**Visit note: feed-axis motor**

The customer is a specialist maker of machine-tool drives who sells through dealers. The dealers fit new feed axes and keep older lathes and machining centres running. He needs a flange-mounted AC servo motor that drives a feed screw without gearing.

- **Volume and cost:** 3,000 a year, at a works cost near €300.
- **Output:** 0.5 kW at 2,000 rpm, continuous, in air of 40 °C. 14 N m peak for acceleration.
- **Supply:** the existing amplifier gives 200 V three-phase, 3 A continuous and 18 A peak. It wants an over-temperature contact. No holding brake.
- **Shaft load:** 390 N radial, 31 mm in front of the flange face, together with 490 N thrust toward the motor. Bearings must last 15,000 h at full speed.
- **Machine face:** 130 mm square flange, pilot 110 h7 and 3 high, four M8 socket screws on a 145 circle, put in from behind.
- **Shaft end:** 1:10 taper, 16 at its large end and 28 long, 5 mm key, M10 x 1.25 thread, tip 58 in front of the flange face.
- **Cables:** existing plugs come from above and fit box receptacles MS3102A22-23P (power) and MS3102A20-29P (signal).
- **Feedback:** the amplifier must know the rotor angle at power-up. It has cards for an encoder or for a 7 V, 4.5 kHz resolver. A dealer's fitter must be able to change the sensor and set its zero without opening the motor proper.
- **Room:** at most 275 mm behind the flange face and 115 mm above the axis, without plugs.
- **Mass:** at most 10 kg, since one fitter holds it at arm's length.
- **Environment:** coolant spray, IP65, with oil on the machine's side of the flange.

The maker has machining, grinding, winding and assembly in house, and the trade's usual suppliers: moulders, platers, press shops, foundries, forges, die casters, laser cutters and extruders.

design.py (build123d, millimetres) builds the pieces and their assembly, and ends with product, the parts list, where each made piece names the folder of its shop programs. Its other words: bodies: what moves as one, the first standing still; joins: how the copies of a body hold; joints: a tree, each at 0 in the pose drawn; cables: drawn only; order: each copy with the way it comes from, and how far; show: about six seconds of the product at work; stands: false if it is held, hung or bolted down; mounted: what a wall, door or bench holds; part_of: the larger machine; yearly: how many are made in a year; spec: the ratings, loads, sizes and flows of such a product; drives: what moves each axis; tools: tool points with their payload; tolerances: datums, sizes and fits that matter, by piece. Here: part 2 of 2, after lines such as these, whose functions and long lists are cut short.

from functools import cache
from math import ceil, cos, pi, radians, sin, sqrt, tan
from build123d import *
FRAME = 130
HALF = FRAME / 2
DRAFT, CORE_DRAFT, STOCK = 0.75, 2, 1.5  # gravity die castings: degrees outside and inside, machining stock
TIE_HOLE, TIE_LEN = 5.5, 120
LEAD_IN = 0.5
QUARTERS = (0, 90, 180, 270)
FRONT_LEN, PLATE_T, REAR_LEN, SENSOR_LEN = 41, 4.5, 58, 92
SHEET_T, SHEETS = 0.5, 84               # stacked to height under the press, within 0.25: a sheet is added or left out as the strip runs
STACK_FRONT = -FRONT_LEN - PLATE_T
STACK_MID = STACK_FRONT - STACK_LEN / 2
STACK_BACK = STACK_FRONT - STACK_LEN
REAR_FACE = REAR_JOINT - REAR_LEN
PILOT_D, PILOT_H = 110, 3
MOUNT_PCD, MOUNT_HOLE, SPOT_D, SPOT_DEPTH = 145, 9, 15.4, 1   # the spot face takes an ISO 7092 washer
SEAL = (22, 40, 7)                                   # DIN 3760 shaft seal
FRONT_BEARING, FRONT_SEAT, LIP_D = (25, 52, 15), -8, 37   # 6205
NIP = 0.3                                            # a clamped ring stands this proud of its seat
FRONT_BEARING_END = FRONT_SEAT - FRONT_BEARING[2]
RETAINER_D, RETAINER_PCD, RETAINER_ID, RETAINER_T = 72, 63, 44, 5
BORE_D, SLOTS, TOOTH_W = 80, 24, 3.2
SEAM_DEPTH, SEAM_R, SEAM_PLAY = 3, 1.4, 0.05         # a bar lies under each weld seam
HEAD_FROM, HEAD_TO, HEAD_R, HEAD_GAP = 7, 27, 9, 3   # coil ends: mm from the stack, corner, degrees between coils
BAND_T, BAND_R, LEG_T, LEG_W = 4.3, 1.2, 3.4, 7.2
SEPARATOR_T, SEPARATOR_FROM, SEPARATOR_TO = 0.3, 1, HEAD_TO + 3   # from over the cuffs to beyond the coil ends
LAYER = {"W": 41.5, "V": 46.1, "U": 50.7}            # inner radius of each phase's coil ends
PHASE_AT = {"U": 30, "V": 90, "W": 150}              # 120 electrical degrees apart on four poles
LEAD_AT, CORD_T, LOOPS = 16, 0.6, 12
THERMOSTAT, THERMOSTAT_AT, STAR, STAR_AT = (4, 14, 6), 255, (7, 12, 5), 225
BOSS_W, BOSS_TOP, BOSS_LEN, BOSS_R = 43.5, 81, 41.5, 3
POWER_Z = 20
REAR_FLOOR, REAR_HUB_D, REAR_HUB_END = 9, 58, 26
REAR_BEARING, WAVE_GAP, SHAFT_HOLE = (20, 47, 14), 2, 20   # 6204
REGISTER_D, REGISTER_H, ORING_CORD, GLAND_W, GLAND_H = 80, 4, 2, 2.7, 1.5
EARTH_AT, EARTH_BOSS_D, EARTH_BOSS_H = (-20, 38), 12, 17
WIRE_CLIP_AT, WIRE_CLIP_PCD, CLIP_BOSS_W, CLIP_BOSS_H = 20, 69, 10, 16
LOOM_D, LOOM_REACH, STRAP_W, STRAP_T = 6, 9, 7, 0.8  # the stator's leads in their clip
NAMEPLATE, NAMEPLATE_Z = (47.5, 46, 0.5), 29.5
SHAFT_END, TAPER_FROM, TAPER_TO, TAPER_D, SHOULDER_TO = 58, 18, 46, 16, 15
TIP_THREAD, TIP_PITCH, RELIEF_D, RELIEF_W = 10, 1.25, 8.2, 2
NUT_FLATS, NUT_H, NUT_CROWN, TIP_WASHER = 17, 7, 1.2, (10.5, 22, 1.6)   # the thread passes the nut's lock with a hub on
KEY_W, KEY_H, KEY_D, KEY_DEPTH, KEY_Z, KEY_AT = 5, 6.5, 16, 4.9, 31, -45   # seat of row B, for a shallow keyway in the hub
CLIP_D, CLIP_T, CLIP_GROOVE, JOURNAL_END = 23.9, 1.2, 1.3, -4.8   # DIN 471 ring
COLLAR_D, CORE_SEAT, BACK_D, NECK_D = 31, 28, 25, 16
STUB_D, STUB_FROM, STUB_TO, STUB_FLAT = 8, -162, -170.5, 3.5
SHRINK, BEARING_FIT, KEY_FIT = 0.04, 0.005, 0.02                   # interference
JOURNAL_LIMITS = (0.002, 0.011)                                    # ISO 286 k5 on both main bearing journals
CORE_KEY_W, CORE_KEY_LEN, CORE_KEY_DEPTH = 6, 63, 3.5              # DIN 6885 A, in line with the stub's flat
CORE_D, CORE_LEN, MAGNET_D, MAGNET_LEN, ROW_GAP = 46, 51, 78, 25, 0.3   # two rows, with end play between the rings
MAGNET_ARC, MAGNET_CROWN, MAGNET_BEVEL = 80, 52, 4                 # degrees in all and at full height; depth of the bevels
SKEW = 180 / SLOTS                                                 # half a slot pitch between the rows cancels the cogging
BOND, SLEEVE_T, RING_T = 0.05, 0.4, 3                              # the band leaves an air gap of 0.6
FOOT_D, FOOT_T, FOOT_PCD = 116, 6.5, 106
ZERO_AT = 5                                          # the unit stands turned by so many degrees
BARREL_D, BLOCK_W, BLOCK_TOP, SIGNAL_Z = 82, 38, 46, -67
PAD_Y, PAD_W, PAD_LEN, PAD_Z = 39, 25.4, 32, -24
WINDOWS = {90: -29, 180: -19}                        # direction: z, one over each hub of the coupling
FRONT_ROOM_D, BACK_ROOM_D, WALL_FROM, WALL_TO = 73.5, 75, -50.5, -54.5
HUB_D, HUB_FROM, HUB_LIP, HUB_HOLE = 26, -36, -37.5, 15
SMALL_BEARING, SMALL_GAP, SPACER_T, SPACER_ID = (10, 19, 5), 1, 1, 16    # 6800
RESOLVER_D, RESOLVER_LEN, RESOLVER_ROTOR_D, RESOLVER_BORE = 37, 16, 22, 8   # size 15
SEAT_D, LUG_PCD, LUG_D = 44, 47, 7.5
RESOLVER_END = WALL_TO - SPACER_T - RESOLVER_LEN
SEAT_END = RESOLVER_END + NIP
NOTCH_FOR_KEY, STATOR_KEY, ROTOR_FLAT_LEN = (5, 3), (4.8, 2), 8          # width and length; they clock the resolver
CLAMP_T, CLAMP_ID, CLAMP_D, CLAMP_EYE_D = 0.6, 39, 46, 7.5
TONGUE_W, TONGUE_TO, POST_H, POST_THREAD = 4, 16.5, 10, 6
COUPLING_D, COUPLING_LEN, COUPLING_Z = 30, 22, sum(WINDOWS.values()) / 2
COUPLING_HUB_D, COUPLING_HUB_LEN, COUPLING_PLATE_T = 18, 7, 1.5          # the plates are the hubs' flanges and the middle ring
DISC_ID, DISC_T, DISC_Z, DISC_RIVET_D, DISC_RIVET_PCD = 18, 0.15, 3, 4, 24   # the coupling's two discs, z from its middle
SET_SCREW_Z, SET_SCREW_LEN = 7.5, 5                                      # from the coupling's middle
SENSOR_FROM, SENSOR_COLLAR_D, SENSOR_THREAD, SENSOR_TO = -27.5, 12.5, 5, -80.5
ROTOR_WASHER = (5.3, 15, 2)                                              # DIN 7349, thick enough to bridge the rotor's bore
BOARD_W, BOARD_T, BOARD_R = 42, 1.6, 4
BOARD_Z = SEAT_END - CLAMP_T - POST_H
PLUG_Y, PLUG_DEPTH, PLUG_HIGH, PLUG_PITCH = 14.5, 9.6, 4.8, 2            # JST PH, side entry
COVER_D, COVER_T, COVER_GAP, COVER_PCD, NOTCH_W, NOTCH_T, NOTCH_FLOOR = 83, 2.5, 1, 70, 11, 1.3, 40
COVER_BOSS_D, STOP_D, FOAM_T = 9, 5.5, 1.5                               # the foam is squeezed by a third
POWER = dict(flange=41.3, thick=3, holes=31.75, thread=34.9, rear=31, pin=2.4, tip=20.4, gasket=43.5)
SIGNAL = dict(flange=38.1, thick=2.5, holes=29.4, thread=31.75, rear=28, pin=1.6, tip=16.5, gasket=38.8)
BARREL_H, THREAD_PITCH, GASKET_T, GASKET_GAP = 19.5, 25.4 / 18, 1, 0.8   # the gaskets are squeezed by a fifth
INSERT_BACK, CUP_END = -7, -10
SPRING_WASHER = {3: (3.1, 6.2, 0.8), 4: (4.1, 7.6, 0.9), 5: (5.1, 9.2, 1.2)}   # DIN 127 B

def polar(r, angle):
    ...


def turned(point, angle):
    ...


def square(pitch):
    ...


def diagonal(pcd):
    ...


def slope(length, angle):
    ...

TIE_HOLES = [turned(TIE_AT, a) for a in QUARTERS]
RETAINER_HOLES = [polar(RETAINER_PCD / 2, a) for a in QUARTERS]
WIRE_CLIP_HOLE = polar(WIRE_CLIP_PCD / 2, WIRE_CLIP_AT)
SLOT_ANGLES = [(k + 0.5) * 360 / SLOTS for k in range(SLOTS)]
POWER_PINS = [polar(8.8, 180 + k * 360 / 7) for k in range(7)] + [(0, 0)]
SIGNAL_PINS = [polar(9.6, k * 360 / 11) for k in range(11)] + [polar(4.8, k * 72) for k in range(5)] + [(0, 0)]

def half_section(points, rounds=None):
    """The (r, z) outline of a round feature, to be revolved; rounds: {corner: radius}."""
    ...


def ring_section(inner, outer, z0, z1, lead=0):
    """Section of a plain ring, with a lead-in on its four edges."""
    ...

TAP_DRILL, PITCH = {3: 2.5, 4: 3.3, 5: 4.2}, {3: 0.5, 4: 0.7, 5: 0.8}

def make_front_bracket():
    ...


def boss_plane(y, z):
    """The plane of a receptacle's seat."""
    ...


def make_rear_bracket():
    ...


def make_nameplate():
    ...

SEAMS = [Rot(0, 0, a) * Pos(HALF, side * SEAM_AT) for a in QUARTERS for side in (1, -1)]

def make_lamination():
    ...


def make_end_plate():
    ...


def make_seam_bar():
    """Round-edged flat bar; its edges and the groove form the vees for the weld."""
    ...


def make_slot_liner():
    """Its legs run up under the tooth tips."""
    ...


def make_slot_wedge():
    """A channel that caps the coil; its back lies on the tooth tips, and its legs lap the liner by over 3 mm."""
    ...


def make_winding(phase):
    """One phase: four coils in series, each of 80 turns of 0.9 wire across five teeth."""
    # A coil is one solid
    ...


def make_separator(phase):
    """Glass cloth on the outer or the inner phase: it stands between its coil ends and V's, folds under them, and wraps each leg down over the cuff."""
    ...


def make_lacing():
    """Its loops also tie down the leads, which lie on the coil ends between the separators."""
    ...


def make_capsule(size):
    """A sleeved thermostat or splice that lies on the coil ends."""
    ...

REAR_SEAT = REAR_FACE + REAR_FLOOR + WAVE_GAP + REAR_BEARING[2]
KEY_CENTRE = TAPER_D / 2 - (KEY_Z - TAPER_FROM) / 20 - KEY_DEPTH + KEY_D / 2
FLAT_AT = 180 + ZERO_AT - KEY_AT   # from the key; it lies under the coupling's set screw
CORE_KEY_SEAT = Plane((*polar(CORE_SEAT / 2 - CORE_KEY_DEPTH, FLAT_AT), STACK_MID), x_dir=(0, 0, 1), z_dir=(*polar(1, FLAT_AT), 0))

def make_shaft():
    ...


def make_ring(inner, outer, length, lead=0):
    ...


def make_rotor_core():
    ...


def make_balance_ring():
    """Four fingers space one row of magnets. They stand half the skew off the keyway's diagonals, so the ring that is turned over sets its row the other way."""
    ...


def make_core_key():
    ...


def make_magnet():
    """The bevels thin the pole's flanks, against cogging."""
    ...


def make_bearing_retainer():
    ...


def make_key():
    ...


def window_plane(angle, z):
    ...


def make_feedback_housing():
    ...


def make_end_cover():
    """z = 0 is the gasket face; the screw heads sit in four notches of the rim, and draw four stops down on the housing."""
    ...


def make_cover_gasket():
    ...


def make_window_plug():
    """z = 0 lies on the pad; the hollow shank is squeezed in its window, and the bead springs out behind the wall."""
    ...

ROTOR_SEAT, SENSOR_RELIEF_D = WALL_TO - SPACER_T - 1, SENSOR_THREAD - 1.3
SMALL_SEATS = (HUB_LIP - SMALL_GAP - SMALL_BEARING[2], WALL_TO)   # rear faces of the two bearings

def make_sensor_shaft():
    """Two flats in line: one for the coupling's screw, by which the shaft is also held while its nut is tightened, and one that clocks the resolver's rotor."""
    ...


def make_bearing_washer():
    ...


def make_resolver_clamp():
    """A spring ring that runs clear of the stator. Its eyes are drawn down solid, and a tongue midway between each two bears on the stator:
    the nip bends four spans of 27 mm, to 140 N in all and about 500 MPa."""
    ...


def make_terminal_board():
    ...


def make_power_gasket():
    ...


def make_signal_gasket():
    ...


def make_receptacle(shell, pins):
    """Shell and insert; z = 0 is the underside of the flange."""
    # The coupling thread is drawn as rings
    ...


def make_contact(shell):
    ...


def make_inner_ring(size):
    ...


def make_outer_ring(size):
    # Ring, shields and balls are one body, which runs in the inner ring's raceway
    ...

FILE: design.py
def make_wave_washer(inner, outer, gap, thick):
    """Three waves, drawn as fitted and 0.2 into the bearing that it presses on."""
    rise = gap + 0.2 - thick
    rims = [Edge.make_spline([(*polar(d / 2, a), rise * (1 - cos(radians(3 * a))) / 2) for a in range(0, 360, 10)], periodic=True) for d in (inner, outer)]
    with BuildPart() as washer:
        add(Solid.extrude(Face.make_surface_from_curves(*rims), (0, 0, thick)))
    return washer.part


def make_oil_seal():
    """z = 0 is its back; the lip faces the machine's oil. Lip and rubber case are drawn 0.15 into shaft and bore."""
    a, b, h = SEAL[0] / 2, SEAL[1] / 2 + 0.15, SEAL[2]
    with BuildPart() as seal:
        revolve(half_section([(b - 0.5, 0), (b, 0.8), (b, h), (b - 1.8, h), (b - 1.8, 1.8), (a + 3.2, 1.8), (a + 3.2, h - 0.7), (a + 0.8, h - 0.7), (a - 0.15, h - 2), (a + 1.2, h - 3.5), (a + 1.2, 0)]), Axis.Z)
    return seal.part


def make_o_ring():
    with BuildPart() as ring:
        Torus((REGISTER_D + ORING_CORD) / 2, ORING_CORD / 2)
    return ring.part


def make_circlip():
    with BuildPart() as clip:
        with BuildSketch():
            with Locations((-0.6, 0)):
                Circle(CLIP_D / 2 + 2.4)
            with Locations((CLIP_D / 2 + 2, 2.8), (CLIP_D / 2 + 2, -2.8)):
                Circle(2.1)
                Circle(1, mode=Mode.SUBTRACT)
            Circle(CLIP_D / 2, mode=Mode.SUBTRACT)
            Rectangle(COLLAR_D, 1.6, align=(Align.MIN, Align.CENTER), mode=Mode.SUBTRACT)
        extrude(amount=CLIP_T)
    return clip.part


def make_resolver_stator():
    """Its key marks the electrical zero, and lies in the notch of the seat."""
    with BuildPart() as stator:
        revolve(ring_section(RESOLVER_ROTOR_D + 0.6, RESOLVER_D - 0.03, 0, RESOLVER_LEN, 0.3), Axis.Z)
        with Locations((RESOLVER_D / 2, 0, 2 * NIP)):
            Box(STATOR_KEY[0], STATOR_KEY[0], STATOR_KEY[1], align=(Align.CENTER, Align.CENTER, Align.MIN))
    return stator.part


def make_resolver_rotor():
    with BuildPart() as rotor:
        revolve(ring_section(RESOLVER_BORE, RESOLVER_ROTOR_D, 0, ROTOR_SEAT - RESOLVER_END, 0.2), Axis.Z)
        with Locations((0, STUB_FLAT + 0.03, 0)):
            Box(RESOLVER_BORE, 1, ROTOR_FLAT_LEN, align=(Align.CENTER, Align.MIN, Align.MIN))
    return rotor.part


SET_SCREWS = [(90, -SET_SCREW_Z), (180, SET_SCREW_Z)]   # direction and z; each bears on its shaft's flat


def make_coupling():
    """Two discs of stainless spring strip, each riveted to a hub and, a quarter turn on, to the middle ring. They are stiff in twist,
    and keep the motor shaft's end float and offset off the sensor's bearings."""
    # Hubs, discs, ring and rivets are one solid
    bore, hub, rim, end = STUB_D / 2, COUPLING_HUB_D / 2, COUPLING_D / 2, COUPLING_LEN / 2
    face = end - COUPLING_HUB_LEN
    back = face + COUPLING_PLATE_T
    with BuildPart() as coupling:
        revolve(half_section([(bore, face), (rim, face), (rim, back), (hub, back), (hub, end), (bore + LEAD_IN, end), (bore, end - LEAD_IN)]), Axis.Z)
        for angle, start, stop in ((0, DISC_Z, face), (90, 0, DISC_Z)):   # rivets
            with BuildSketch(Plane.XY.offset(start)), PolarLocations(DISC_RIVET_PCD / 2, 2, angle):
                Circle(DISC_RIVET_D / 2)
            extrude(amount=stop - start)
        revolve(ring_section(DISC_ID, COUPLING_D, DISC_Z, DISC_Z + DISC_T), Axis.Z)
        revolve(ring_section(DISC_ID, COUPLING_D, 0, COUPLING_PLATE_T / 2), Axis.Z)
        mirror(about=Plane.XY)
        for angle, z in SET_SCREWS:
            with Locations(window_plane(angle, z)):
                Cylinder(1.5, PAD_Y, align=(Align.CENTER, Align.CENTER, Align.MAX), mode=Mode.SUBTRACT)
    return coupling.part


def make_post():
    """Hexagon standoff M3, male below z = 0 and female above."""
    with BuildPart() as post:
        with BuildSketch():
            RegularPolygon(5.5 / 2, 6, major_radius=False)
        extrude(amount=POST_H)
        Cylinder(1.5, POST_THREAD, align=(Align.CENTER, Align.CENTER, Align.MAX))
        with Locations((0, 0, POST_H)):
            Cylinder(1.5, POST_THREAD, align=(Align.CENTER, Align.CENTER, Align.MAX), mode=Mode.SUBTRACT)
    return post.part


def make_board_plug(ways):
    """A keyed side-entry header with its plug; the wires leave toward +y."""
    with BuildPart() as plug:
        Box(PLUG_PITCH * ways + 1.9, PLUG_DEPTH, PLUG_HIGH, align=(Align.CENTER, Align.MAX, Align.MIN))
        with Locations((0, 0, PLUG_HIGH)):
            Box(PLUG_PITCH * (ways - 2), 8, 1.2, mode=Mode.SUBTRACT)
    return plug.part


LUG_T, LUG_REACH, LUG_WAY = 0.8, 12, 235


def make_earth_lug():
    with BuildPart() as lug:
        with BuildSketch():
            Circle(4)
            Rectangle(LUG_REACH - 5, 4, align=(Align.MIN, Align.CENTER))
            Circle(4.3 / 2, mode=Mode.SUBTRACT)
        extrude(amount=LUG_T)
        with Locations((LUG_REACH - 3, 0, 2)):
            Cylinder(2, 6, rotation=(0, 90, 0))
    return lug.part


def make_wire_clip():
    """A sleeved strap with an eye, bent over the leads."""
    with BuildPart() as clip:
        with BuildSketch():
            Circle(STRAP_W / 2)
            Rectangle(LOOM_REACH, STRAP_W, align=(Align.MIN, Align.CENTER))
            Circle(3.2 / 2, mode=Mode.SUBTRACT)
        extrude(amount=STRAP_T)
        revolve(clip.faces().sort_by(Axis.X)[-1], Axis((LOOM_REACH, 0, STRAP_T + LOOM_D / 2), (0, -1, 0)), 310)
    return clip.part


def shank(d, length):
    return [(0, -length), (d / 2 - 0.12 * d, -length), (d / 2, 0.12 * d - length), (d / 2, 0)]


def make_cap_screw(d, length, knurled=False):
    head, key = {4: (7, 3), 5: (8.5, 4)}[d]
    with BuildPart() as screw:
        revolve(half_section([*shank(d, length), (head / 2, 0), (head / 2, 0.9 * d), (0.45 * head, d), (0, d)]), Axis.Z)
        with BuildSketch(Plane.XY.offset(d)):
            RegularPolygon(key / 2, 6, major_radius=False)
        extrude(amount=-0.55 * d, mode=Mode.SUBTRACT)
        if knurled:
            with BuildSketch(Plane.XY.offset(1)):
                with PolarLocations(head / 2, 30):
                    Rectangle(0.3, 0.3, rotation=45)
            extrude(amount=d, mode=Mode.SUBTRACT)
    return screw.part


def make_pan_screw(d, length):
    head, high = {3: (5.6, 2.4), 4: (8, 3.1)}[d]
    with BuildPart() as screw:
        revolve(half_section([*shank(d, length), (head / 2, 0), (head / 2, high), (0, high)], {5: 0.55 * high}), Axis.Z)
        with Locations((0, 0, high)), PolarLocations(0, 2, 0, 180):
            Box(0.55 * head, 0.2 * d, high, mode=Mode.SUBTRACT)
    return screw.part


def make_spring_washer(d):
    # Drawn closed and pressed flat
    return make_ring(*SPRING_WASHER[d])


def make_set_screw():
    with BuildPart() as screw:
        revolve(half_section([*shank(3, SET_SCREW_LEN), (0, 0)]), Axis.Z)
        with BuildSketch():
            RegularPolygon(1.5 / 2, 6, major_radius=False)
        extrude(amount=-2, mode=Mode.SUBTRACT)
    return screw.part


def make_nut(d, flats, high, collar=0):
    with BuildPart() as nut:
        with BuildSketch():
            RegularPolygon(flats / 2, 6, major_radius=False)
        extrude(amount=high)
        edge = 0.062 * flats
        revolve(half_section([(0, 0), (flats / 2, 0), (flats / 2 + 1.25 * edge, edge), (flats / 2 + 1.25 * edge, high - edge), (flats / 2, high), (0, high)]), Axis.Z, mode=Mode.INTERSECT)
        if collar:
            revolve(half_section([(0, high), (0.47 * flats, high), (0.47 * flats, high + collar), (0, high + collar)], {2: 0.07 * flats}), Axis.Z)
        Cylinder(d / 2, 4 * high, mode=Mode.SUBTRACT)
    return nut.part


# ======================================================================== assembly
MOTOR = Location(Plane((0, 0, HALF), x_dir=(0, 1, 0), z_dir=(1, 0, 0)))
FLIP = Rot(180, 0, 0)


def at(z, xy=(0, 0), turn=0):
    return MOTOR * Pos(*xy, z) * Rot(0, 0, turn)


def in_unit(z, xy=(0, 0)):
    return at(REAR_FACE, turn=ZERO_AT) * Pos(*xy, z)


REAR, UNIT = at(REAR_FACE), in_unit(0)
POWER_SEAT = REAR * Location(boss_plane(BOSS_TOP + GASKET_GAP, POWER_Z))       # the undersides of the receptacles' flanges
SIGNAL_SEAT = UNIT * Location(boss_plane(BLOCK_TOP + GASKET_GAP, SIGNAL_Z))
EARTH = at(REAR_FACE + EARTH_BOSS_H, EARTH_AT, LUG_WAY)
FEET = [at(REAR_FACE - FOOT_T, xy) * FLIP for xy in diagonal(FOOT_PCD)]
WIRE_CLIP = at(REAR_FACE + CLIP_BOSS_H, WIRE_CLIP_HOLE, WIRE_CLIP_AT)
POLES = at(STACK_MID, turn=KEY_AT + FLAT_AT)   # the middle of the rotor, +x toward the core's key
ROWS = (POLES * FLIP, POLES)                   # the front and the rear row of magnets, each on its -z side
BOARD = in_unit(BOARD_Z) * Rot(0, 180, 0)
COVER = in_unit(-SENSOR_LEN - COVER_GAP) * FLIP
COIL_ENDS = (at(STACK_FRONT), at(STACK_BACK) * FLIP)


def on_coil_ends(angle, r, high):
    return at(STACK_BACK - high, turn=angle) * Pos(r, 0) * FLIP


def separators(phase):
    return at(STACK_FRONT, turn=PHASE_AT[phase]), at(STACK_BACK, turn=PHASE_AT[phase]) * FLIP


THERMOSTAT_SEAT = on_coil_ends(THERMOSTAT_AT, LAYER["U"] + BAND_T / 2, HEAD_TO)
STAR_SEAT = on_coil_ends(STAR_AT, LAYER["V"] + BAND_T / 2, SEPARATOR_TO)


def up(z, xy=(0, 0)):
    return Pos(*xy, z)


if __name__ == "__main__":
    lamination, end_plate, seam_bar, liner, wedge = make_lamination(), make_end_plate(), make_seam_bar(), make_slot_liner(), make_slot_wedge()
    outer_cloth, inner_cloth, lacing = make_separator("U"), make_separator("W"), make_lacing()
    magnet, balance_ring, window_plug, post, set_screw = make_magnet(), make_balance_ring(), make_window_plug(), make_post(), make_set_screw()
    small_inner, small_outer = make_inner_ring(SMALL_BEARING), make_outer_ring(SMALL_BEARING)
    power_pin, signal_pin = make_contact(POWER), make_contact(SIGNAL)
    tie_bolt, retainer_screw = make_cap_screw(5, TIE_LEN, knurled=True), make_cap_screw(4, 12)
    m3x6, m3x10, m4x16 = make_pan_screw(3, 6), make_pan_screw(3, 10), make_pan_screw(4, 16)
    m3_washer, m4_washer = make_ring(3.2, 7, 0.5), make_ring(4.3, 9, 0.8)
    m3_spring, m4_spring, m5_spring = make_spring_washer(3), make_spring_washer(4), make_spring_washer(5)
    under_flange = up(-(GASKET_GAP + GASKET_T) / 2)
    assembly = Compound(children=[
        at(0) * make_front_bracket(),  # Front bracket-1
        REAR * make_rear_bracket(),  # Rear bracket-1
        REAR * Pos(-HALF, 0, -STOCK) * Rot(0, DRAFT, 0) * Pos(0, 0, NAMEPLATE_Z + STOCK) * Rot(0, -90, 0) * make_nameplate(),  # Nameplate-1
        *[at(STACK_BACK + k * SHEET_T) * lamination for k in range(SHEETS)],  # Lamination
        *[place * end_plate for place in COIL_ENDS],  # End plate
        *[at(STACK_MID) * place * Pos(-SEAM_DEPTH / 2, 0) * seam_bar for place in SEAMS],  # Seam bar
        *[at(STACK_MID, turn=a) * liner for a in SLOT_ANGLES],  # Slot liner
        *[at(STACK_MID, turn=a) * wedge for a in SLOT_ANGLES],  # Slot wedge
        at(STACK_MID, turn=PHASE_AT["U"]) * make_winding("U"),  # Winding U-1
        at(STACK_MID, turn=PHASE_AT["V"]) * make_winding("V"),  # Winding V-1
        at(STACK_MID, turn=PHASE_AT["W"]) * make_winding("W"),  # Winding W-1
        *[place * outer_cloth for place in separators("U")],  # Outer phase separator
        *[place * inner_cloth for place in separators("W")],  # Inner phase separator
        *[place * lacing for place in COIL_ENDS],  # Lacing cord
        THERMOSTAT_SEAT * make_capsule(THERMOSTAT),  # Thermostat-1
        STAR_SEAT * make_capsule(STAR),  # Star point splice-1
        at(0, turn=KEY_AT) * make_shaft(),  # Shaft-1
        at(0, turn=KEY_AT) * Location(CORE_KEY_SEAT) * make_core_key(),  # Core key-1
        POLES * up(-CORE_LEN / 2) * make_rotor_core(),  # Rotor core-1
        *[row * up(-ROW_GAP / 2 - MAGNET_LEN) * Rot(0, 0, a + SKEW / 2) * magnet for row in ROWS for a in QUARTERS],  # Magnet
        *[row * up(-CORE_LEN / 2 - RING_T) * balance_ring for row in ROWS],  # Balance ring
        at(STACK_MID - CORE_LEN / 2) * make_ring(MAGNET_D, MAGNET_D + 2 * SLEEVE_T, CORE_LEN),  # Rotor band-1
        at(FRONT_BEARING_END) * make_inner_ring(FRONT_BEARING),  # Front bearing inner ring-1
        at(FRONT_BEARING_END) * make_outer_ring(FRONT_BEARING),  # Front bearing outer ring-1
        at(FRONT_SEAT) * make_circlip(),  # Circlip-1
        at(FRONT_BEARING_END - RETAINER_T) * make_bearing_retainer(),  # Bearing retainer-1
        *[at(FRONT_BEARING_END - RETAINER_T, xy) * FLIP * retainer_screw for xy in RETAINER_HOLES],  # Retainer screw
        at(PILOT_H - SEAL[2]) * make_oil_seal(),  # Oil seal-1
        at(REAR_SEAT - REAR_BEARING[2]) * make_inner_ring(REAR_BEARING),  # Rear bearing inner ring-1
        at(REAR_SEAT - REAR_BEARING[2]) * make_outer_ring(REAR_BEARING),  # Rear bearing outer ring-1
        at(REAR_FACE + REAR_FLOOR) * make_wave_washer(38, 46, WAVE_GAP, 0.5),  # Rear wave washer-1
        at(KEY_Z, turn=KEY_AT) * Pos(KEY_CENTRE, 0) * make_key(),  # Key-1
        at(TAPER_TO) * make_ring(*TIP_WASHER),  # Shaft washer-1
        at(SHAFT_END - NUT_H, turn=20) * make_nut(TIP_THREAD, NUT_FLATS, NUT_H - NUT_CROWN, NUT_CROWN),  # Shaft nut-1
        *[at(REAR_FACE, xy) * FLIP * m5_spring for xy in TIE_HOLES],  # Tie bolt spring washer
        *[at(REAR_FACE - SPRING_WASHER[5][2], xy) * FLIP * tie_bolt for xy in TIE_HOLES],  # Tie bolt
        EARTH * make_earth_lug(),  # Earth lug-1
        EARTH * up(LUG_T) * m4_spring,  # Earth spring washer-1
        EARTH * up(LUG_T + SPRING_WASHER[4][2]) * make_pan_screw(4, 8),  # Earth screw-1
        WIRE_CLIP * make_wire_clip(),  # Wire clip-1
        WIRE_CLIP * up(STRAP_T) * m3x6,  # Wire clip screw-1
        POWER_SEAT * under_flange * make_power_gasket(),  # Power gasket-1
        POWER_SEAT * make_receptacle(POWER, POWER_PINS),  # Power receptacle-1
        *[POWER_SEAT * up(0, xy) * power_pin for xy in POWER_PINS],  # Power contact
        *[POWER_SEAT * up(POWER["thick"], xy) * m3x10 for xy in square(POWER["holes"])],  # Power receptacle screw
        at(REAR_FACE + GLAND_H / 2) * make_o_ring(),  # O-ring-1
        UNIT * make_feedback_housing(),  # Feedback housing-1
        *[place * m4_washer for place in FEET],  # Foot washer
        *[place * up(0.8) * m4_spring for place in FEET],  # Foot spring washer
        *[place * up(0.8 + SPRING_WASHER[4][2]) * m4x16 for place in FEET],  # Foot screw
        in_unit(COUPLING_Z) * make_coupling(),  # Coupling-1
        *[in_unit(COUPLING_Z) * Location(window_plane(a, z)) * up(STUB_FLAT + SET_SCREW_LEN - PAD_Y) * set_screw for a, z in SET_SCREWS],  # Set screw
        *[UNIT * Location(window_plane(a, z)) * window_plug for a, z in WINDOWS.items()],  # Window plug
        UNIT * make_sensor_shaft(),  # Sensor shaft-1
        *[in_unit(z) * small_inner for z in SMALL_SEATS],  # Sensor bearing inner ring
        *[in_unit(z) * small_outer for z in SMALL_SEATS],  # Sensor bearing outer ring
        in_unit(HUB_LIP) * FLIP * make_wave_washer(15.5, 18.6, SMALL_GAP, 0.2),  # Sensor wave washer-1
        in_unit(WALL_TO - SPACER_T) * make_bearing_washer(),  # Bearing washer-1
        in_unit(RESOLVER_END) * make_resolver_stator(),  # Resolver stator-1
        in_unit(RESOLVER_END) * make_resolver_rotor(),  # Resolver rotor-1
        in_unit(RESOLVER_END) * FLIP * make_ring(*ROTOR_WASHER),  # Resolver washer-1
        in_unit(RESOLVER_END - ROTOR_WASHER[2]) * FLIP * make_nut(SENSOR_THREAD, 8, 4.7, 1.5),  # Resolver nut-1
        in_unit(SEAT_END - CLAMP_T) * make_resolver_clamp(),  # Resolver clamp-1
        *[in_unit(SEAT_END - CLAMP_T, xy) * FLIP * post for xy in diagonal(LUG_PCD)],  # Standoff
        BOARD * make_terminal_board(),  # Terminal board-1
        BOARD * Pos(0, PLUG_Y, BOARD_T) * make_board_plug(7),  # Signal plug-1
        BOARD * Rot(0, 0, 180) * Pos(0, PLUG_Y, BOARD_T) * make_board_plug(6),  # Resolver plug-1
        *[BOARD * up(BOARD_T, xy) * m3_spring for xy in diagonal(LUG_PCD)],  # Board spring washer
        *[BOARD * up(BOARD_T + SPRING_WASHER[3][2], xy) * m3x6 for xy in diagonal(LUG_PCD)],  # Board screw
        SIGNAL_SEAT * under_flange * make_signal_gasket(),  # Signal gasket-1
        SIGNAL_SEAT * make_receptacle(SIGNAL, SIGNAL_PINS),  # Signal receptacle-1
        *[SIGNAL_SEAT * up(0, xy) * signal_pin for xy in SIGNAL_PINS],  # Signal contact
        *[SIGNAL_SEAT * up(SIGNAL["thick"], xy) * m3_washer for xy in square(SIGNAL["holes"])],  # Signal washer
        *[SIGNAL_SEAT * up(SIGNAL["thick"] + 0.5, xy) * m3x10 for xy in square(SIGNAL["holes"])],  # Signal receptacle screw
        COVER * up(-(COVER_GAP + FOAM_T) / 2) * make_cover_gasket(),  # Cover gasket-1
        COVER * make_end_cover(),  # End cover-1
        *[COVER * up(NOTCH_T, xy) * m3_washer for xy in diagonal(COVER_PCD)],  # Cover washer
        *[COVER * up(NOTCH_T + 0.5, xy) * m3_spring for xy in diagonal(COVER_PCD)],  # Cover spring washer
        *[COVER * up(NOTCH_T + 0.5 + SPRING_WASHER[3][2], xy) * m3x10 for xy in diagonal(COVER_PCD)],  # Cover screw
    ])


# ======================================================================== wiring
def lead(d, colour, *corners, place=MOTOR):
    """A wire through corners in the frame of place, each rounded to 3.2 diameters."""
    p = [(place * Pos(*corner)).position for corner in corners]
    ways = [(b - a).normalized() for a, b in zip(p, p[1:])]
    through = [(p[0], ways[0])]
    for corner, a, b in zip(p[1:], ways, ways[1:]):
        back = slope(3.2 * d, a.get_angle(b) / 2)
        through += [(corner - a * back, a), (corner + b * back, b)]
    return {"d": d, "finish": f"{colour} plastic", "through": [["frame", list(q), list(w)] for q, w in [*through, (p[-1], ways[-1])]]}


def arc(r, z, start, end):
    """Corners of a wire that runs round the axis."""
    steps = ceil(abs(end - start) / 20)
    return [(*polar(r, start + (end - start) * k / steps), z) for k in range(steps + 1)]


def cup(seat_y, seat_z, pin):
    """The solder cup of a receptacle's contact."""
    return pin[0], seat_y + GASKET_GAP + CUP_END, seat_z - pin[1]


# The leads are fed through the boss and soldered while the stator's bore is still open. Their slack of 30 mm or more is then drawn back,
# laid round the bearing hub and held by the wire clip, behind all that turns.
COIL_TOP, CLOTH_TOP = STACK_BACK - HEAD_TO, STACK_BACK - SEPARATOR_TO
TIED_Z, LOOP_Z = COIL_TOP - 1.5, REAR_FACE + CLIP_BOSS_H + STRAP_T + LOOM_D / 2
LOOP_AT = {"U": -15, "V": -15, "W": -22}   # where each lead turns back off the coil ends
LOOM_R = WIRE_CLIP_PCD / 2 + LOOM_REACH
IN_LOOM = {"A": (1.15, 0.5), "B": (-1.15, 0.5), "C": (0, -1.5), "G": (-1.85, -1.2), "H": (1.85, -1.2)}   # outward and forward from its middle
CONTACT = {letter: cup(BOSS_TOP, REAR_FACE + POWER_Z, POWER_PINS[k]) for letter, k in zip("ABCDEFGH", (3, 2, 1, 0, 6, 5, 4, 7))}
PLUG_Z = BOARD_Z - BOARD_T - PLUG_HIGH / 2
SIGNAL_COLOURS = ("red", "white", "yellow", "blue", "orange", "black", "green")


def riser(r, letter):
    """From radius r up through the boss to a power contact."""
    x, y, z = CONTACT[letter]
    return (x, sqrt(r * r - x * x), z), (x, y, z)

def loom(letter, start):
    """From the angle start round the hub, through the wire clip and up to a power contact."""
    r, z = LOOM_R + IN_LOOM[letter][0], LOOP_Z + IN_LOOM[letter][1]
    clip = [(*turned((r, way * STRAP_W), WIRE_CLIP_AT), z) for way in (-1, 1)]
    return *arc(r, z, start, WIRE_CLIP_AT)[:-1], *clip, *arc(r, z, 45, 58), *riser(r, letter)


def phase_lead(phase, letter, colour):
    r, start = LAYER[phase] + BAND_T / 2, PHASE_AT[phase] - LEAD_AT
    return lead(2.2, colour, (*polar(r, start), COIL_TOP), *arc(r, TIED_Z, start - 8, LOOP_AT[phase]), *loom(letter, LOOP_AT[phase]))


def star_lead(phase, offset):
    r, start, z = LAYER[phase] + BAND_T / 2, PHASE_AT[phase] + LEAD_AT, CLOTH_TOP - STAR[2] / 2
    mouth = [(*turned((LAYER["V"] + BAND_T / 2 + offset, -STAR[1] / 2 - out), STAR_AT), z) for out in (6, 0)]
    return lead(1.3, "white", (*polar(r, start), COIL_TOP), *arc(r, TIED_Z, start + 8, STAR_AT - 38), (*polar(r, STAR_AT - 30), z), *mouth)


def thermostat_lead(letter, offset):
    r, z = LAYER["U"] + BAND_T / 2 + offset, COIL_TOP - THERMOSTAT[2] + 1.2
    mouth = [(*turned((r, THERMOSTAT[1] / 2 + out), THERMOSTAT_AT), z) for out in (0, 9)]
    return lead(1.4, "blue", *mouth, *loom(letter, THERMOSTAT_AT + 40 - 360))


def earth_lead():
    inner, outer, turn = REAR_HUB_D / 2 + 5, LAYER["U"] + 2, 175
    barrel = [(EARTH_AT[0] + u, EARTH_AT[1] + v, REAR_FACE + EARTH_BOSS_H + 2) for u, v in (polar(LUG_REACH + out, LUG_WAY) for out in (0, 6))]
    return lead(2.2, "green", *barrel, (*polar(inner, turn), LOOP_Z), *arc(outer, LOOP_Z, turn, 120), *riser(outer, "D"))


def signal_lead(way, pin):
    """Soldered to the receptacle beforehand; the plug passes through the hole in the block."""
    x, y, z = cup(BLOCK_TOP, SIGNAL_Z, SIGNAL_PINS[pin])
    across = PLUG_PITCH * (way - 3)
    return lead(0.9, SIGNAL_COLOURS[way], (x, y, z), (x, y - 4, z), (across, BOARD_W / 2 + 3, PLUG_Z), (across, PLUG_Y, PLUG_Z), place=UNIT)


def resolver_lead(way):
    x, out, below, clear = way - 2.5, -RESOLVER_ROTOR_D / 4 - TONGUE_TO / 2, -BOARD_W / 2 - 7, RESOLVER_END - 5
    return lead(0.9, SIGNAL_COLOURS[way], (x, out, RESOLVER_END), (x, out, clear), (PLUG_PITCH * x, below, clear), (PLUG_PITCH * x, below, PLUG_Z), (PLUG_PITCH * x, -PLUG_Y, PLUG_Z), place=UNIT)


# ======================================================================== product
def copies(name, count):
    return [f"{name}-{k}" for k in range(1, count + 1)]


def put(names, way, travel):
    return {"put": [names] if isinstance(names, str) else names, "from": way, "travel": travel}


def in_place(name, how="wound"):
    return {"put": [name], "in_place": how}


def outward(angle):
    return [0, *polar(1, angle)]


def thread(d, start, end, male=False, pitch=None):
    return {"male": male, "d": d, "pitch": pitch or PITCH[d], "from": list(start), "to": list(end)}


def made(folder, material, finish, **more):
    return {"folder": folder, "material": material, "finish": finish, **more}


def bought(name, material, finish, grams, **more):
    return {"bought": name, "material": material, "finish": finish, "grams": grams, **more}


PAINT = "#4b515a paint"
OLIVE, DARK_OLIVE, YELLOW_ZINC = "#3b3a30 paint", "#33332f paint", "brass"
FRONT, BACK, TOP, UNIT_TOP = [1, 0, 0], [-1, 0, 0], [0, 0, 1], outward(90 + ZERO_AT)
POWER_NAME, SIGNAL_NAME = "box receptacle MS3102A22-23P, 8 contacts 23 A 500 V", "box receptacle MS3102A20-29P, 17 contacts 13 A"
RESOLVER_NAME = "frameless brushless resolver size 15, 7 V 4.5 kHz, ratio 0.5, keyed stator and D bore"
MAGNET_WIRE = "enamelled copper magnet wire 0.9 class F, motor winding of 4 x 80 turns, 3 A"
SLOT_PHASE = ["VVUUWW"[(k + 1) % 6] for k in range(SLOTS)]

product = {
    "name": "AC servo motor 0.5 kW, 130 frame",
    "yearly": 3000,
    "pieces": {
        "Front bracket": made("front_bracket", "aluminium A356", PAINT),
        "Rear bracket": made("rear_bracket", "aluminium A356", PAINT),
        "Nameplate": made("nameplate", "aluminium 1050-H14", "black paint"),
        "Lamination": made("lamination", "electrical steel M400-50A", PAINT),
        "End plate": made("end_plate", "mild steel S235", PAINT),
        "Seam bar": made("seam_bar", "mild steel S235", PAINT),
        "Slot liner": made("slot_liner", "PET", "#e9e4d2 plastic", flexible=True),   # liner and wedge are class F polyester laminate
        "Slot wedge": made("slot_wedge", "PET", "#e9e4d2 plastic", flexible=True),
        "Winding U": bought(MAGNET_WIRE + ", phase U", "copper", "copper", 510),
        "Winding V": bought(MAGNET_WIRE + ", phase V", "copper", "copper", 490),
        "Winding W": bought(MAGNET_WIRE + ", phase W", "copper", "copper", 470),
        "Outer phase separator": bought("varnished glass cloth 0.3, folded round the outer coil ends", "fabric", "#d9c89a plastic", 5),
        "Inner phase separator": bought("varnished glass cloth 0.3, folded round the inner coil ends", "fabric", "#d9c89a plastic", 5),
        "Lacing cord": bought("polyester lacing cord 2 x 0.6", "fabric", "#d8c08a plastic", 2),
        "Thermostat": bought("sleeved bimetal thermostat, normally closed, 130 C, 250 V 2.5 A", "PET", "white plastic", 3),
        "Star point splice": bought("closed-end crimp splice in a class F glass sleeve, 3 x 0.75 mm2", "fabric", "black plastic", 2),
        "Shaft": made("shaft", "steel C45", "steel", threads=[thread(TIP_THREAD, (0, 0, SHAFT_END), (0, 0, TAPER_TO + RELIEF_W), True, TIP_PITCH)]),
        "Core key": bought(f"parallel key DIN 6885 A {CORE_KEY_W} x {CORE_KEY_W} x {CORE_KEY_LEN}", "steel C45", "steel", 17),
        "Rotor core": made("rotor_core", "steel C45", "steel"),
        "Magnet": bought(f"ferrite arc magnet {MAGNET_D} x {CORE_D} x {MAGNET_LEN}, {MAGNET_ARC} degrees, parallel-oriented, 0.42 T, 400 kA/m, for a motor rotor", "ferrite", "#2b2b2d plastic", 80),
        "Balance ring": made("balance_ring", "stainless steel 303", "stainless steel"),
        "Rotor band": bought("aramid roving in epoxy, 0.4 thick", "fabric", "#c9a53a plastic", 7),
        "Front bearing inner ring": {"bought": "BEARING 6205", "grams": 45},
        "Front bearing outer ring": {"bought": "BEARING 6205", "grams": 83},
        "Circlip": bought("circlip DIN 471 25 x 1.2", "spring steel", "blackened steel", 2, flexible=True),
        "Bearing retainer": made("bearing_retainer", "mild steel S235", "zinc steel"),
        "Retainer screw": {"bought": "ISO4762 M4x12", "finish": "blackened steel"},
        "Oil seal": bought("radial shaft seal DIN 3760 A 22 x 40 x 7 NBR", "rubber NBR", "black rubber", 10),
        "Rear bearing inner ring": {"bought": "BEARING 6204", "grams": 36},
        "Rear bearing outer ring": {"bought": "BEARING 6204", "grams": 70},
        "Rear wave washer": bought("bearing preload wave washer 46 x 38 x 0.5, free height 3.5", "spring steel", "blackened steel", 2, flexible=True),
        "Key": bought("Woodruff key DIN 6888 5 x 6.5", "steel C45", "steel", 3),
        "Shaft washer": bought("plain washer JIS B 1256 M10, 10.5 x 22 x 1.6", "mild steel S235", YELLOW_ZINC, 3.7),
        "Shaft nut": bought(f"low all-metal prevailing torque nut M10x1.25, {NUT_FLATS} across flats, {NUT_H} high", "bolt steel 23MnB4", "zinc steel", 8, threads=[thread(TIP_THREAD, (0, 0, 0), (0, 0, NUT_H), pitch=TIP_PITCH)]),
        "Tie bolt spring washer": bought("spring lock washer DIN 127 B M5", "spring steel", "blackened steel", 0.4),
        "Tie bolt": {"bought": f"ISO4762 M5x{TIE_LEN}", "finish": "#55565a paint"},
        "Earth lug": bought("crimp ring terminal M4, 1.25 mm2", "copper", "tin", 1),
        "Earth spring washer": bought("spring lock washer DIN 127 B M4", "spring steel", YELLOW_ZINC, 0.2),
        "Earth screw": {"bought": "ISO7045 M4x8", "finish": YELLOW_ZINC},
        "Wire clip": bought("bend-over wire clip, soft steel strap in a glass sleeve, M3 eye", "steel DC01", "white plastic", 1, flexible=True),
        "Wire clip screw": {"bought": "ISO7045 M3x6"},
        "Power gasket": made("power_gasket", "rubber NBR", "#3a3a3a rubber"),
        "Power receptacle": bought(POWER_NAME, "aluminium 6061-T6", DARK_OLIVE, 38),
        "Power contact": bought(POWER_NAME, "brass C360", "silver", 1.3),
        "Power receptacle screw": {"bought": "ISO7045 M3x10", "finish": PAINT},
        "O-ring": {"bought": f"ORING {REGISTER_D}x{ORING_CORD}", "material": "rubber NBR"},
        "Feedback housing": made("feedback_housing", "aluminium A380", PAINT),
        "Foot washer": {"bought": "ISO7089 M4", "finish": YELLOW_ZINC},
        "Foot spring washer": bought("spring lock washer DIN 127 B M4", "spring steel", YELLOW_ZINC, 0.2),
        "Foot screw": {"bought": "ISO7045 M4x16", "finish": YELLOW_ZINC},
        "Coupling": bought(f"double disc shaft coupling {COUPLING_D} x {COUPLING_LEN}, bores 8 and 8, set screw type, 0.8 N m, for 0.4 of offset and 0.4 of end float", "aluminium 6061-T6", "aluminium", 16,
                           threads=[thread(3, (*polar(COUPLING_HUB_D / 2, a), z), (*polar(STUB_D / 2, a), z)) for a, z in SET_SCREWS]),
        "Set screw": {"bought": f"ISO4026 M3x{SET_SCREW_LEN}", "finish": "blackened steel"},
        "Window plug": made("window_plug", "rubber NBR", "#4b515a rubber"),
        "Sensor shaft": made("sensor_shaft", "stainless steel 303", "stainless steel", threads=[thread(SENSOR_THREAD, (0, 0, SENSOR_TO), (0, 0, RESOLVER_END - 1), True)]),
        "Sensor bearing inner ring": {"bought": "BEARING 6800"},
        "Sensor bearing outer ring": {"bought": "BEARING 6800"},
        "Sensor wave washer": bought("bearing preload wave washer 18.6 x 15.5 x 0.2, free height 1.8", "spring steel", "blackened steel", 0.13, flexible=True),
        "Bearing washer": made("bearing_washer", "stainless steel 304", "stainless steel"),
        "Resolver stator": bought(RESOLVER_NAME, "stainless steel 304", "stainless steel", 58),
        "Resolver rotor": bought(RESOLVER_NAME, "stainless steel 304", "copper", 28),
        "Resolver washer": bought("thick washer DIN 7349 M5, 5.3 x 15 x 2", "stainless steel 304", "stainless steel", 2.4),
        "Resolver nut": {"bought": "ISO7040 M5"},
        "Resolver clamp": made("resolver_clamp", "stainless spring steel 301", "stainless steel", flexible=True),
        "Standoff": bought(f"hexagon standoff M3 x {POST_H}, male and female", "brass C360", "brass", 2,
                           threads=[thread(3, (0, 0, 0), (0, 0, -POST_THREAD), True), thread(3, (0, 0, POST_H), (0, 0, POST_H - POST_THREAD))]),
        "Terminal board": made("terminal_board", "FR4", "green plastic"),
        "Signal plug": bought("keyed connector JST PH, 7 ways, side-entry header with plug, 2 A", "PA6", "white plastic", 1),
        "Resolver plug": bought("keyed connector JST PH, 6 ways, side-entry header with plug, 2 A", "PA6", "white plastic", 1),
        "Board spring washer": bought("spring lock washer DIN 127 B M3", "spring steel", "zinc steel", 0.1),
        "Board screw": {"bought": "ISO7045 M3x6"},
        "Signal gasket": made("signal_gasket", "rubber NBR", "black rubber"),
        "Signal receptacle": bought(SIGNAL_NAME, "aluminium 6061-T6", OLIVE, 30),
        "Signal contact": bought(SIGNAL_NAME, "brass C360", "silver", 0.6),
        "Signal washer": {"bought": "ISO7089 M3", "finish": YELLOW_ZINC},
        "Signal receptacle screw": {"bought": "ISO7045 M3x10", "finish": YELLOW_ZINC},
        "Cover gasket": made("cover_gasket", "foam", "black rubber"),   # closed-cell nitrile sponge
        "End cover": made("end_cover", "aluminium A380", PAINT),
        "Cover washer": {"bought": "ISO7089 M3", "finish": YELLOW_ZINC},
        "Cover spring washer": bought("spring lock washer DIN 127 B M3", "spring steel", YELLOW_ZINC, 0.1),
        "Cover screw": {"bought": "ISO7045 M3x10", "finish": YELLOW_ZINC},
    },
    "bodies": {
        "frame": ["Front bracket-1"],
        "rotor": ["Shaft-1", "Core key-1", "Rotor core-1", *copies("Magnet", 8), *copies("Balance ring", 2), "Rotor band-1", "Front bearing inner ring-1", "Rear bearing inner ring-1", "Circlip-1",
                  "Key-1", "Shaft washer-1", "Shaft nut-1", "Coupling-1", *copies("Set screw", 2), "Sensor shaft-1", *copies("Sensor bearing inner ring", 2),
                  "Resolver rotor-1", "Resolver washer-1", "Resolver nut-1"],
    },
    "joins": [
        *[[bar, plate, "weld"] for bar in copies("Seam bar", 8) for plate in copies("End plate", 2)],
        *[[liner, f"Lamination-{SHEETS // 2}", "glue"] for liner in copies("Slot liner", SLOTS)],
        *[[f"{piece}-{k + 1}", f"Winding {phase}-1", "glue"] for k, phase in enumerate(SLOT_PHASE) for piece in ("Slot liner", "Slot wedge")],
        *[[cloth, f"Winding {phase}-1", "glue"] for cloth in copies("Outer phase separator", 2) for phase in "UV"],
        *[[cloth, f"Winding {phase}-1", "glue"] for cloth in copies("Inner phase separator", 2) for phase in "VW"],
        *[[cord, "Winding U-1", "tie"] for cord in copies("Lacing cord", 2)],
        ["Thermostat-1", "Winding U-1", "glue"], ["Star point splice-1", "Outer phase separator-2", "glue"],
        *[[part, "Shaft-1", "press"] for part in ("Rotor core-1", *copies("Balance ring", 2), "Front bearing inner ring-1", "Rear bearing inner ring-1", "Key-1", "Core key-1")],
        *[[magnet, other, "glue"] for magnet in copies("Magnet", 8) for other in ("Rotor core-1", "Rotor band-1")],
        *[[ring, other, "glue"] for ring in copies("Balance ring", 2) for other in ("Rotor core-1", "Rotor band-1")],   # the band is wound wet over magnets and fingers
        *[[ring, "Sensor shaft-1", "press"] for ring in copies("Sensor bearing inner ring", 2)],
        ["Circlip-1", "Shaft-1", "snap"], ["Oil seal-1", "Front bracket-1", "press"], ["Nameplate-1", "Rear bracket-1", "glue"],
        *[[plug, "Feedback housing-1", "snap"] for plug in copies("Window plug", 2)],
        ["Signal plug-1", "Terminal board-1", "solder"], ["Resolver plug-1", "Terminal board-1", "solder"],
        # Screws and standoffs that have no spring washer go in with a removable locking compound, and the brackets' joint faces get a film of
        # liquid sealant; the threads and tie bolts do the holding, so neither is listed
    ],
    "joints": [{"name": "shaft", "type": "hinge", "on": "frame", "moves": "rotor", "at": [0, 0, HALF], "axis": FRONT}],
    # 4 poles, 320 turns a phase and magnets 8 longer than the stack give 1.0 N m an ampere cold and 0.86 hot; a phase has 2.3 ohm cold, 3.1 hot and 13 mH.
    # Rated: 2.4 N m and the drag take 2.9 A, and 125 V at 2,000 rpm. Copper loses 80 W, iron and friction 20: on a machine's flange (2.7 W/K in all) in air
    #   of 40 C the frame reaches 77 C and the winding 92. The thermostat opens before the frame passes the 100 C of its nitrile seals.
    # Peak: 14 N m takes 17.5 A hot. 200 V hold it to 1,300 rpm, and leave 9.5 N m at 2,000. At 18 A the magnets stay under their knee of 360 kA/m,
    #   but for a thousandth of their volume at the corners. Cogging is under 1% of the rating. No gearing, no brake.
    "drives": [{"joint": "shaft", "by": ["Winding U-1", "Magnet-1"], "rated": 2.4, "peak": 14, "speed": 12000, "brake": False}],
    "tools": [{"on": "Shaft-1", "at": [KEY_Z, 0, HALF], "payload_kg": 40}],
    # Motor rail: the amplifier in the machine's cabinet, 3 x 200 V, 3 A rated and 18 A peak, on power contacts A, B, C (23 A each), by 1.25 mm2 PTFE leads to
    #   windings U, V, W; their other ends meet in the star point splice. Contact D is earth, screwed to the rear bracket. E and F are free (no brake).
    #   Fuses and the current limit are the amplifier's.
    # Stop circuit: the cabinet's 24 V, 20 mA, through contacts G, H and the normally closed thermostat. It and the cabinet's stop button drop the
    #   amplifier's contactor, which shorts the phases through resistors.
    # Resolver rail: the amplifier's 7 V, 4.5 kHz, 50 mA, from the signal receptacle by the 7-way plug, the board and the 6-way plug to R1-R2;
    #   sine (S1-S3) and cosine (S2-S4) return the same way, and the seventh lead takes the screen to the case.
    "cables": [
        phase_lead("U", "A", "red"), phase_lead("V", "B", "white"), phase_lead("W", "C", "black"), earth_lead(),
        star_lead("U", 2), star_lead("V", 0), star_lead("W", -2), thermostat_lead("G", -0.9), thermostat_lead("H", 0.9),
        *[signal_lead(way, pin) for way, pin in enumerate((5, 4, 13, 3, 12, 2, 1))],
        *[resolver_lead(way) for way in range(6)],
    ],
    "order": [
        {"group": "stator", "steps": [
            {"put": ["End plate-2"]},
            *[put(sheet, FRONT, 5) for sheet in copies("Lamination", SHEETS)],
            put("End plate-1", FRONT, 10),
            *[put(copies("Seam bar", 8)[2 * k:2 * k + 2], outward(angle), 10) for k, angle in enumerate(QUARTERS)],
            put(copies("Slot liner", SLOTS), FRONT, 60),
            # The coils are really wound on forms and drawn in together with the wedges, and the cloth is laid in between them
            put(copies("Slot wedge", SLOTS), FRONT, 60),
            in_place("Winding U-1"), *[in_place(cloth) for cloth in copies("Outer phase separator", 2)],
            in_place("Winding V-1"), *[in_place(cloth) for cloth in copies("Inner phase separator", 2)],
            in_place("Winding W-1"),
            put(["Thermostat-1", "Star point splice-1"], BACK, 10),
            *[in_place(cord, "tied") for cord in copies("Lacing cord", 2)]]},
        {"group": "rotor", "steps": [
            {"put": ["Shaft-1"]}, put("Core key-1", outward(KEY_AT + FLAT_AT), 10),
            put("Balance ring-1", BACK, 140), put("Rotor core-1", BACK, 140), put("Balance ring-2", BACK, 90),
            # The magnets drop in between the fingers after all pressing on the core's seat, and are magnetised once the band has cured
            *[put(magnet, outward(KEY_AT + FLAT_AT + angle), 30) for magnet, angle in zip(copies("Magnet", 8), [way * (a + SKEW / 2) for way in (-1, 1) for a in QUARTERS])],
            in_place("Rotor band-1"),
            put(["Rear bearing inner ring-1", "Rear bearing outer ring-1"], BACK, 55)]},
        {"group": "rear bracket", "steps": [
            {"put": ["Rear bracket-1"]},
            put(["Earth lug-1", "Wire clip-1", "Rear wave washer-1"], FRONT, 55), put("Earth spring washer-1", FRONT, 55), put(["Earth screw-1", "Wire clip screw-1"], FRONT, 55)]},
        # Wired, dressed and flash-tested without the rotor; stator and rear bracket also come off as one for a bearing change
        {"group": "wired stator", "steps": [
            {"put": ["@rear bracket"]}, put("@stator", FRONT, 70),
            put("Power gasket-1", TOP, 10), put(["Power receptacle-1", *copies("Power contact", 8)], TOP, 20), put(copies("Power receptacle screw", 4), TOP, 30)]},
        {"group": "sensor spindle", "steps": [
            {"put": ["Sensor shaft-1"]},
            put(["Sensor bearing inner ring-1", "Sensor bearing outer ring-1"], FRONT, 25),
            put(["Sensor bearing inner ring-2", "Sensor bearing outer ring-2"], BACK, 35)]},
        {"group": "board", "steps": [{"put": ["Terminal board-1"]}, put(["Signal plug-1", "Resolver plug-1"], BACK, 10)]},
        {"group": "feedback unit", "steps": [
            {"put": ["Feedback housing-1"]},
            put("Sensor wave washer-1", BACK, 60), put("@sensor spindle", BACK, 75), put("Bearing washer-1", BACK, 45),
            put(["Resolver stator-1", "Resolver rotor-1"], BACK, 45), put("Resolver washer-1", BACK, 30), put("Resolver nut-1", BACK, 30),   # 1.5 N m, against a socket on the stub's flat
            put("Resolver clamp-1", BACK, 30), put(copies("Standoff", 4), BACK, 30), put("@board", BACK, 20),
            put(copies("Board spring washer", 4), BACK, 20), put(copies("Board screw", 4), BACK, 20),
            put("Signal gasket-1", UNIT_TOP, 10), put(["Signal receptacle-1", *copies("Signal contact", 17)], UNIT_TOP, 20),
            put(copies("Signal washer", 4), UNIT_TOP, 25), put(copies("Signal receptacle screw", 4), UNIT_TOP, 30),
            put("Coupling-1", FRONT, 45), put("Set screw-1", UNIT_TOP, 60), put("O-ring-1", FRONT, 10)]},
        {"put": ["Front bracket-1"]},
        put(["Front bearing inner ring-1", "Front bearing outer ring-1"], BACK, 40), put("Bearing retainer-1", BACK, 25), put(copies("Retainer screw", 4), BACK, 35),
        put("@rotor", BACK, 105), put("Circlip-1", FRONT, 70),   # a sleeve through the seal's seat backs the inner ring while the shaft is pressed in
        put("@wired stator", BACK, 160),
        put(copies("Tie bolt spring washer", 4), BACK, 30), put(copies("Tie bolt", 4), BACK, 130),
        put("Oil seal-1", FRONT, 70),
        put("@feedback unit", BACK, 35), put(copies("Foot washer", 4), BACK, 95), put(copies("Foot spring washer", 4), BACK, 95), put(copies("Foot screw", 4), BACK, 110),
        # Keys and flats tie the poles to the resolver's zero within 5 degrees; with the rotor held by direct current, the rest is trimmed on the foot's slots
        put("Set screw-2", outward(180 + ZERO_AT), 65),
        *[put(f"Window plug-{k + 1}", outward(angle + ZERO_AT), 35) for k, angle in enumerate(WINDOWS)],
        put("Cover gasket-1", BACK, 10), put("End cover-1", BACK, 10),
        put(copies("Cover washer", 4), BACK, 10), put(copies("Cover spring washer", 4), BACK, 10), put(copies("Cover screw", 4), BACK, 15),
        put("Nameplate-1", outward(180), 10),
        put("Key-1", outward(KEY_AT), 15), put("Shaft washer-1", FRONT, 15), put("Shaft nut-1", FRONT, 15),
    ],
    "show": [{"move": {"shaft": 1080}, "seconds": 2.5}, {"move": {"shaft": 360}, "seconds": 1.8}, {"move": {"shaft": 450}, "seconds": 0.7}, {"move": {"shaft": 0}, "seconds": 1.2}],
    "tolerances": {"Shaft": {"features": [{"at": [(d + BEARING_FIT) / 2, 0, seat - width / 2], "size": [round(limit - BEARING_FIT, 3) for limit in JOURNAL_LIMITS]}
                                          for (d, _, width), seat in ((FRONT_BEARING, FRONT_SEAT), (REAR_BEARING, REAR_SEAT))]}},
    "stands": False, "mounted": ["Front bracket-1"], "part_of": "feed axis of a CNC machine tool",
    "spec": {"grams": 8000, "volts": 200, "watts": 500, "ip": 65, "size": [None, FRAME, None],
             "mates": [["Front bracket-1", f"PCD {MOUNT_PCD}"], ["Shaft-1", "M10x1.25"]],
             "loads": [{"on": "Shaft-1", "newtons": 390, "way": [0, 0, -1], "at": [KEY_Z, 0, HALF]}, {"on": "Shaft-1", "newtons": 490, "way": BACK, "at": [KEY_Z, 0, HALF]},
                       {"joint": "shaft", "newton_metres": 14}]},
}
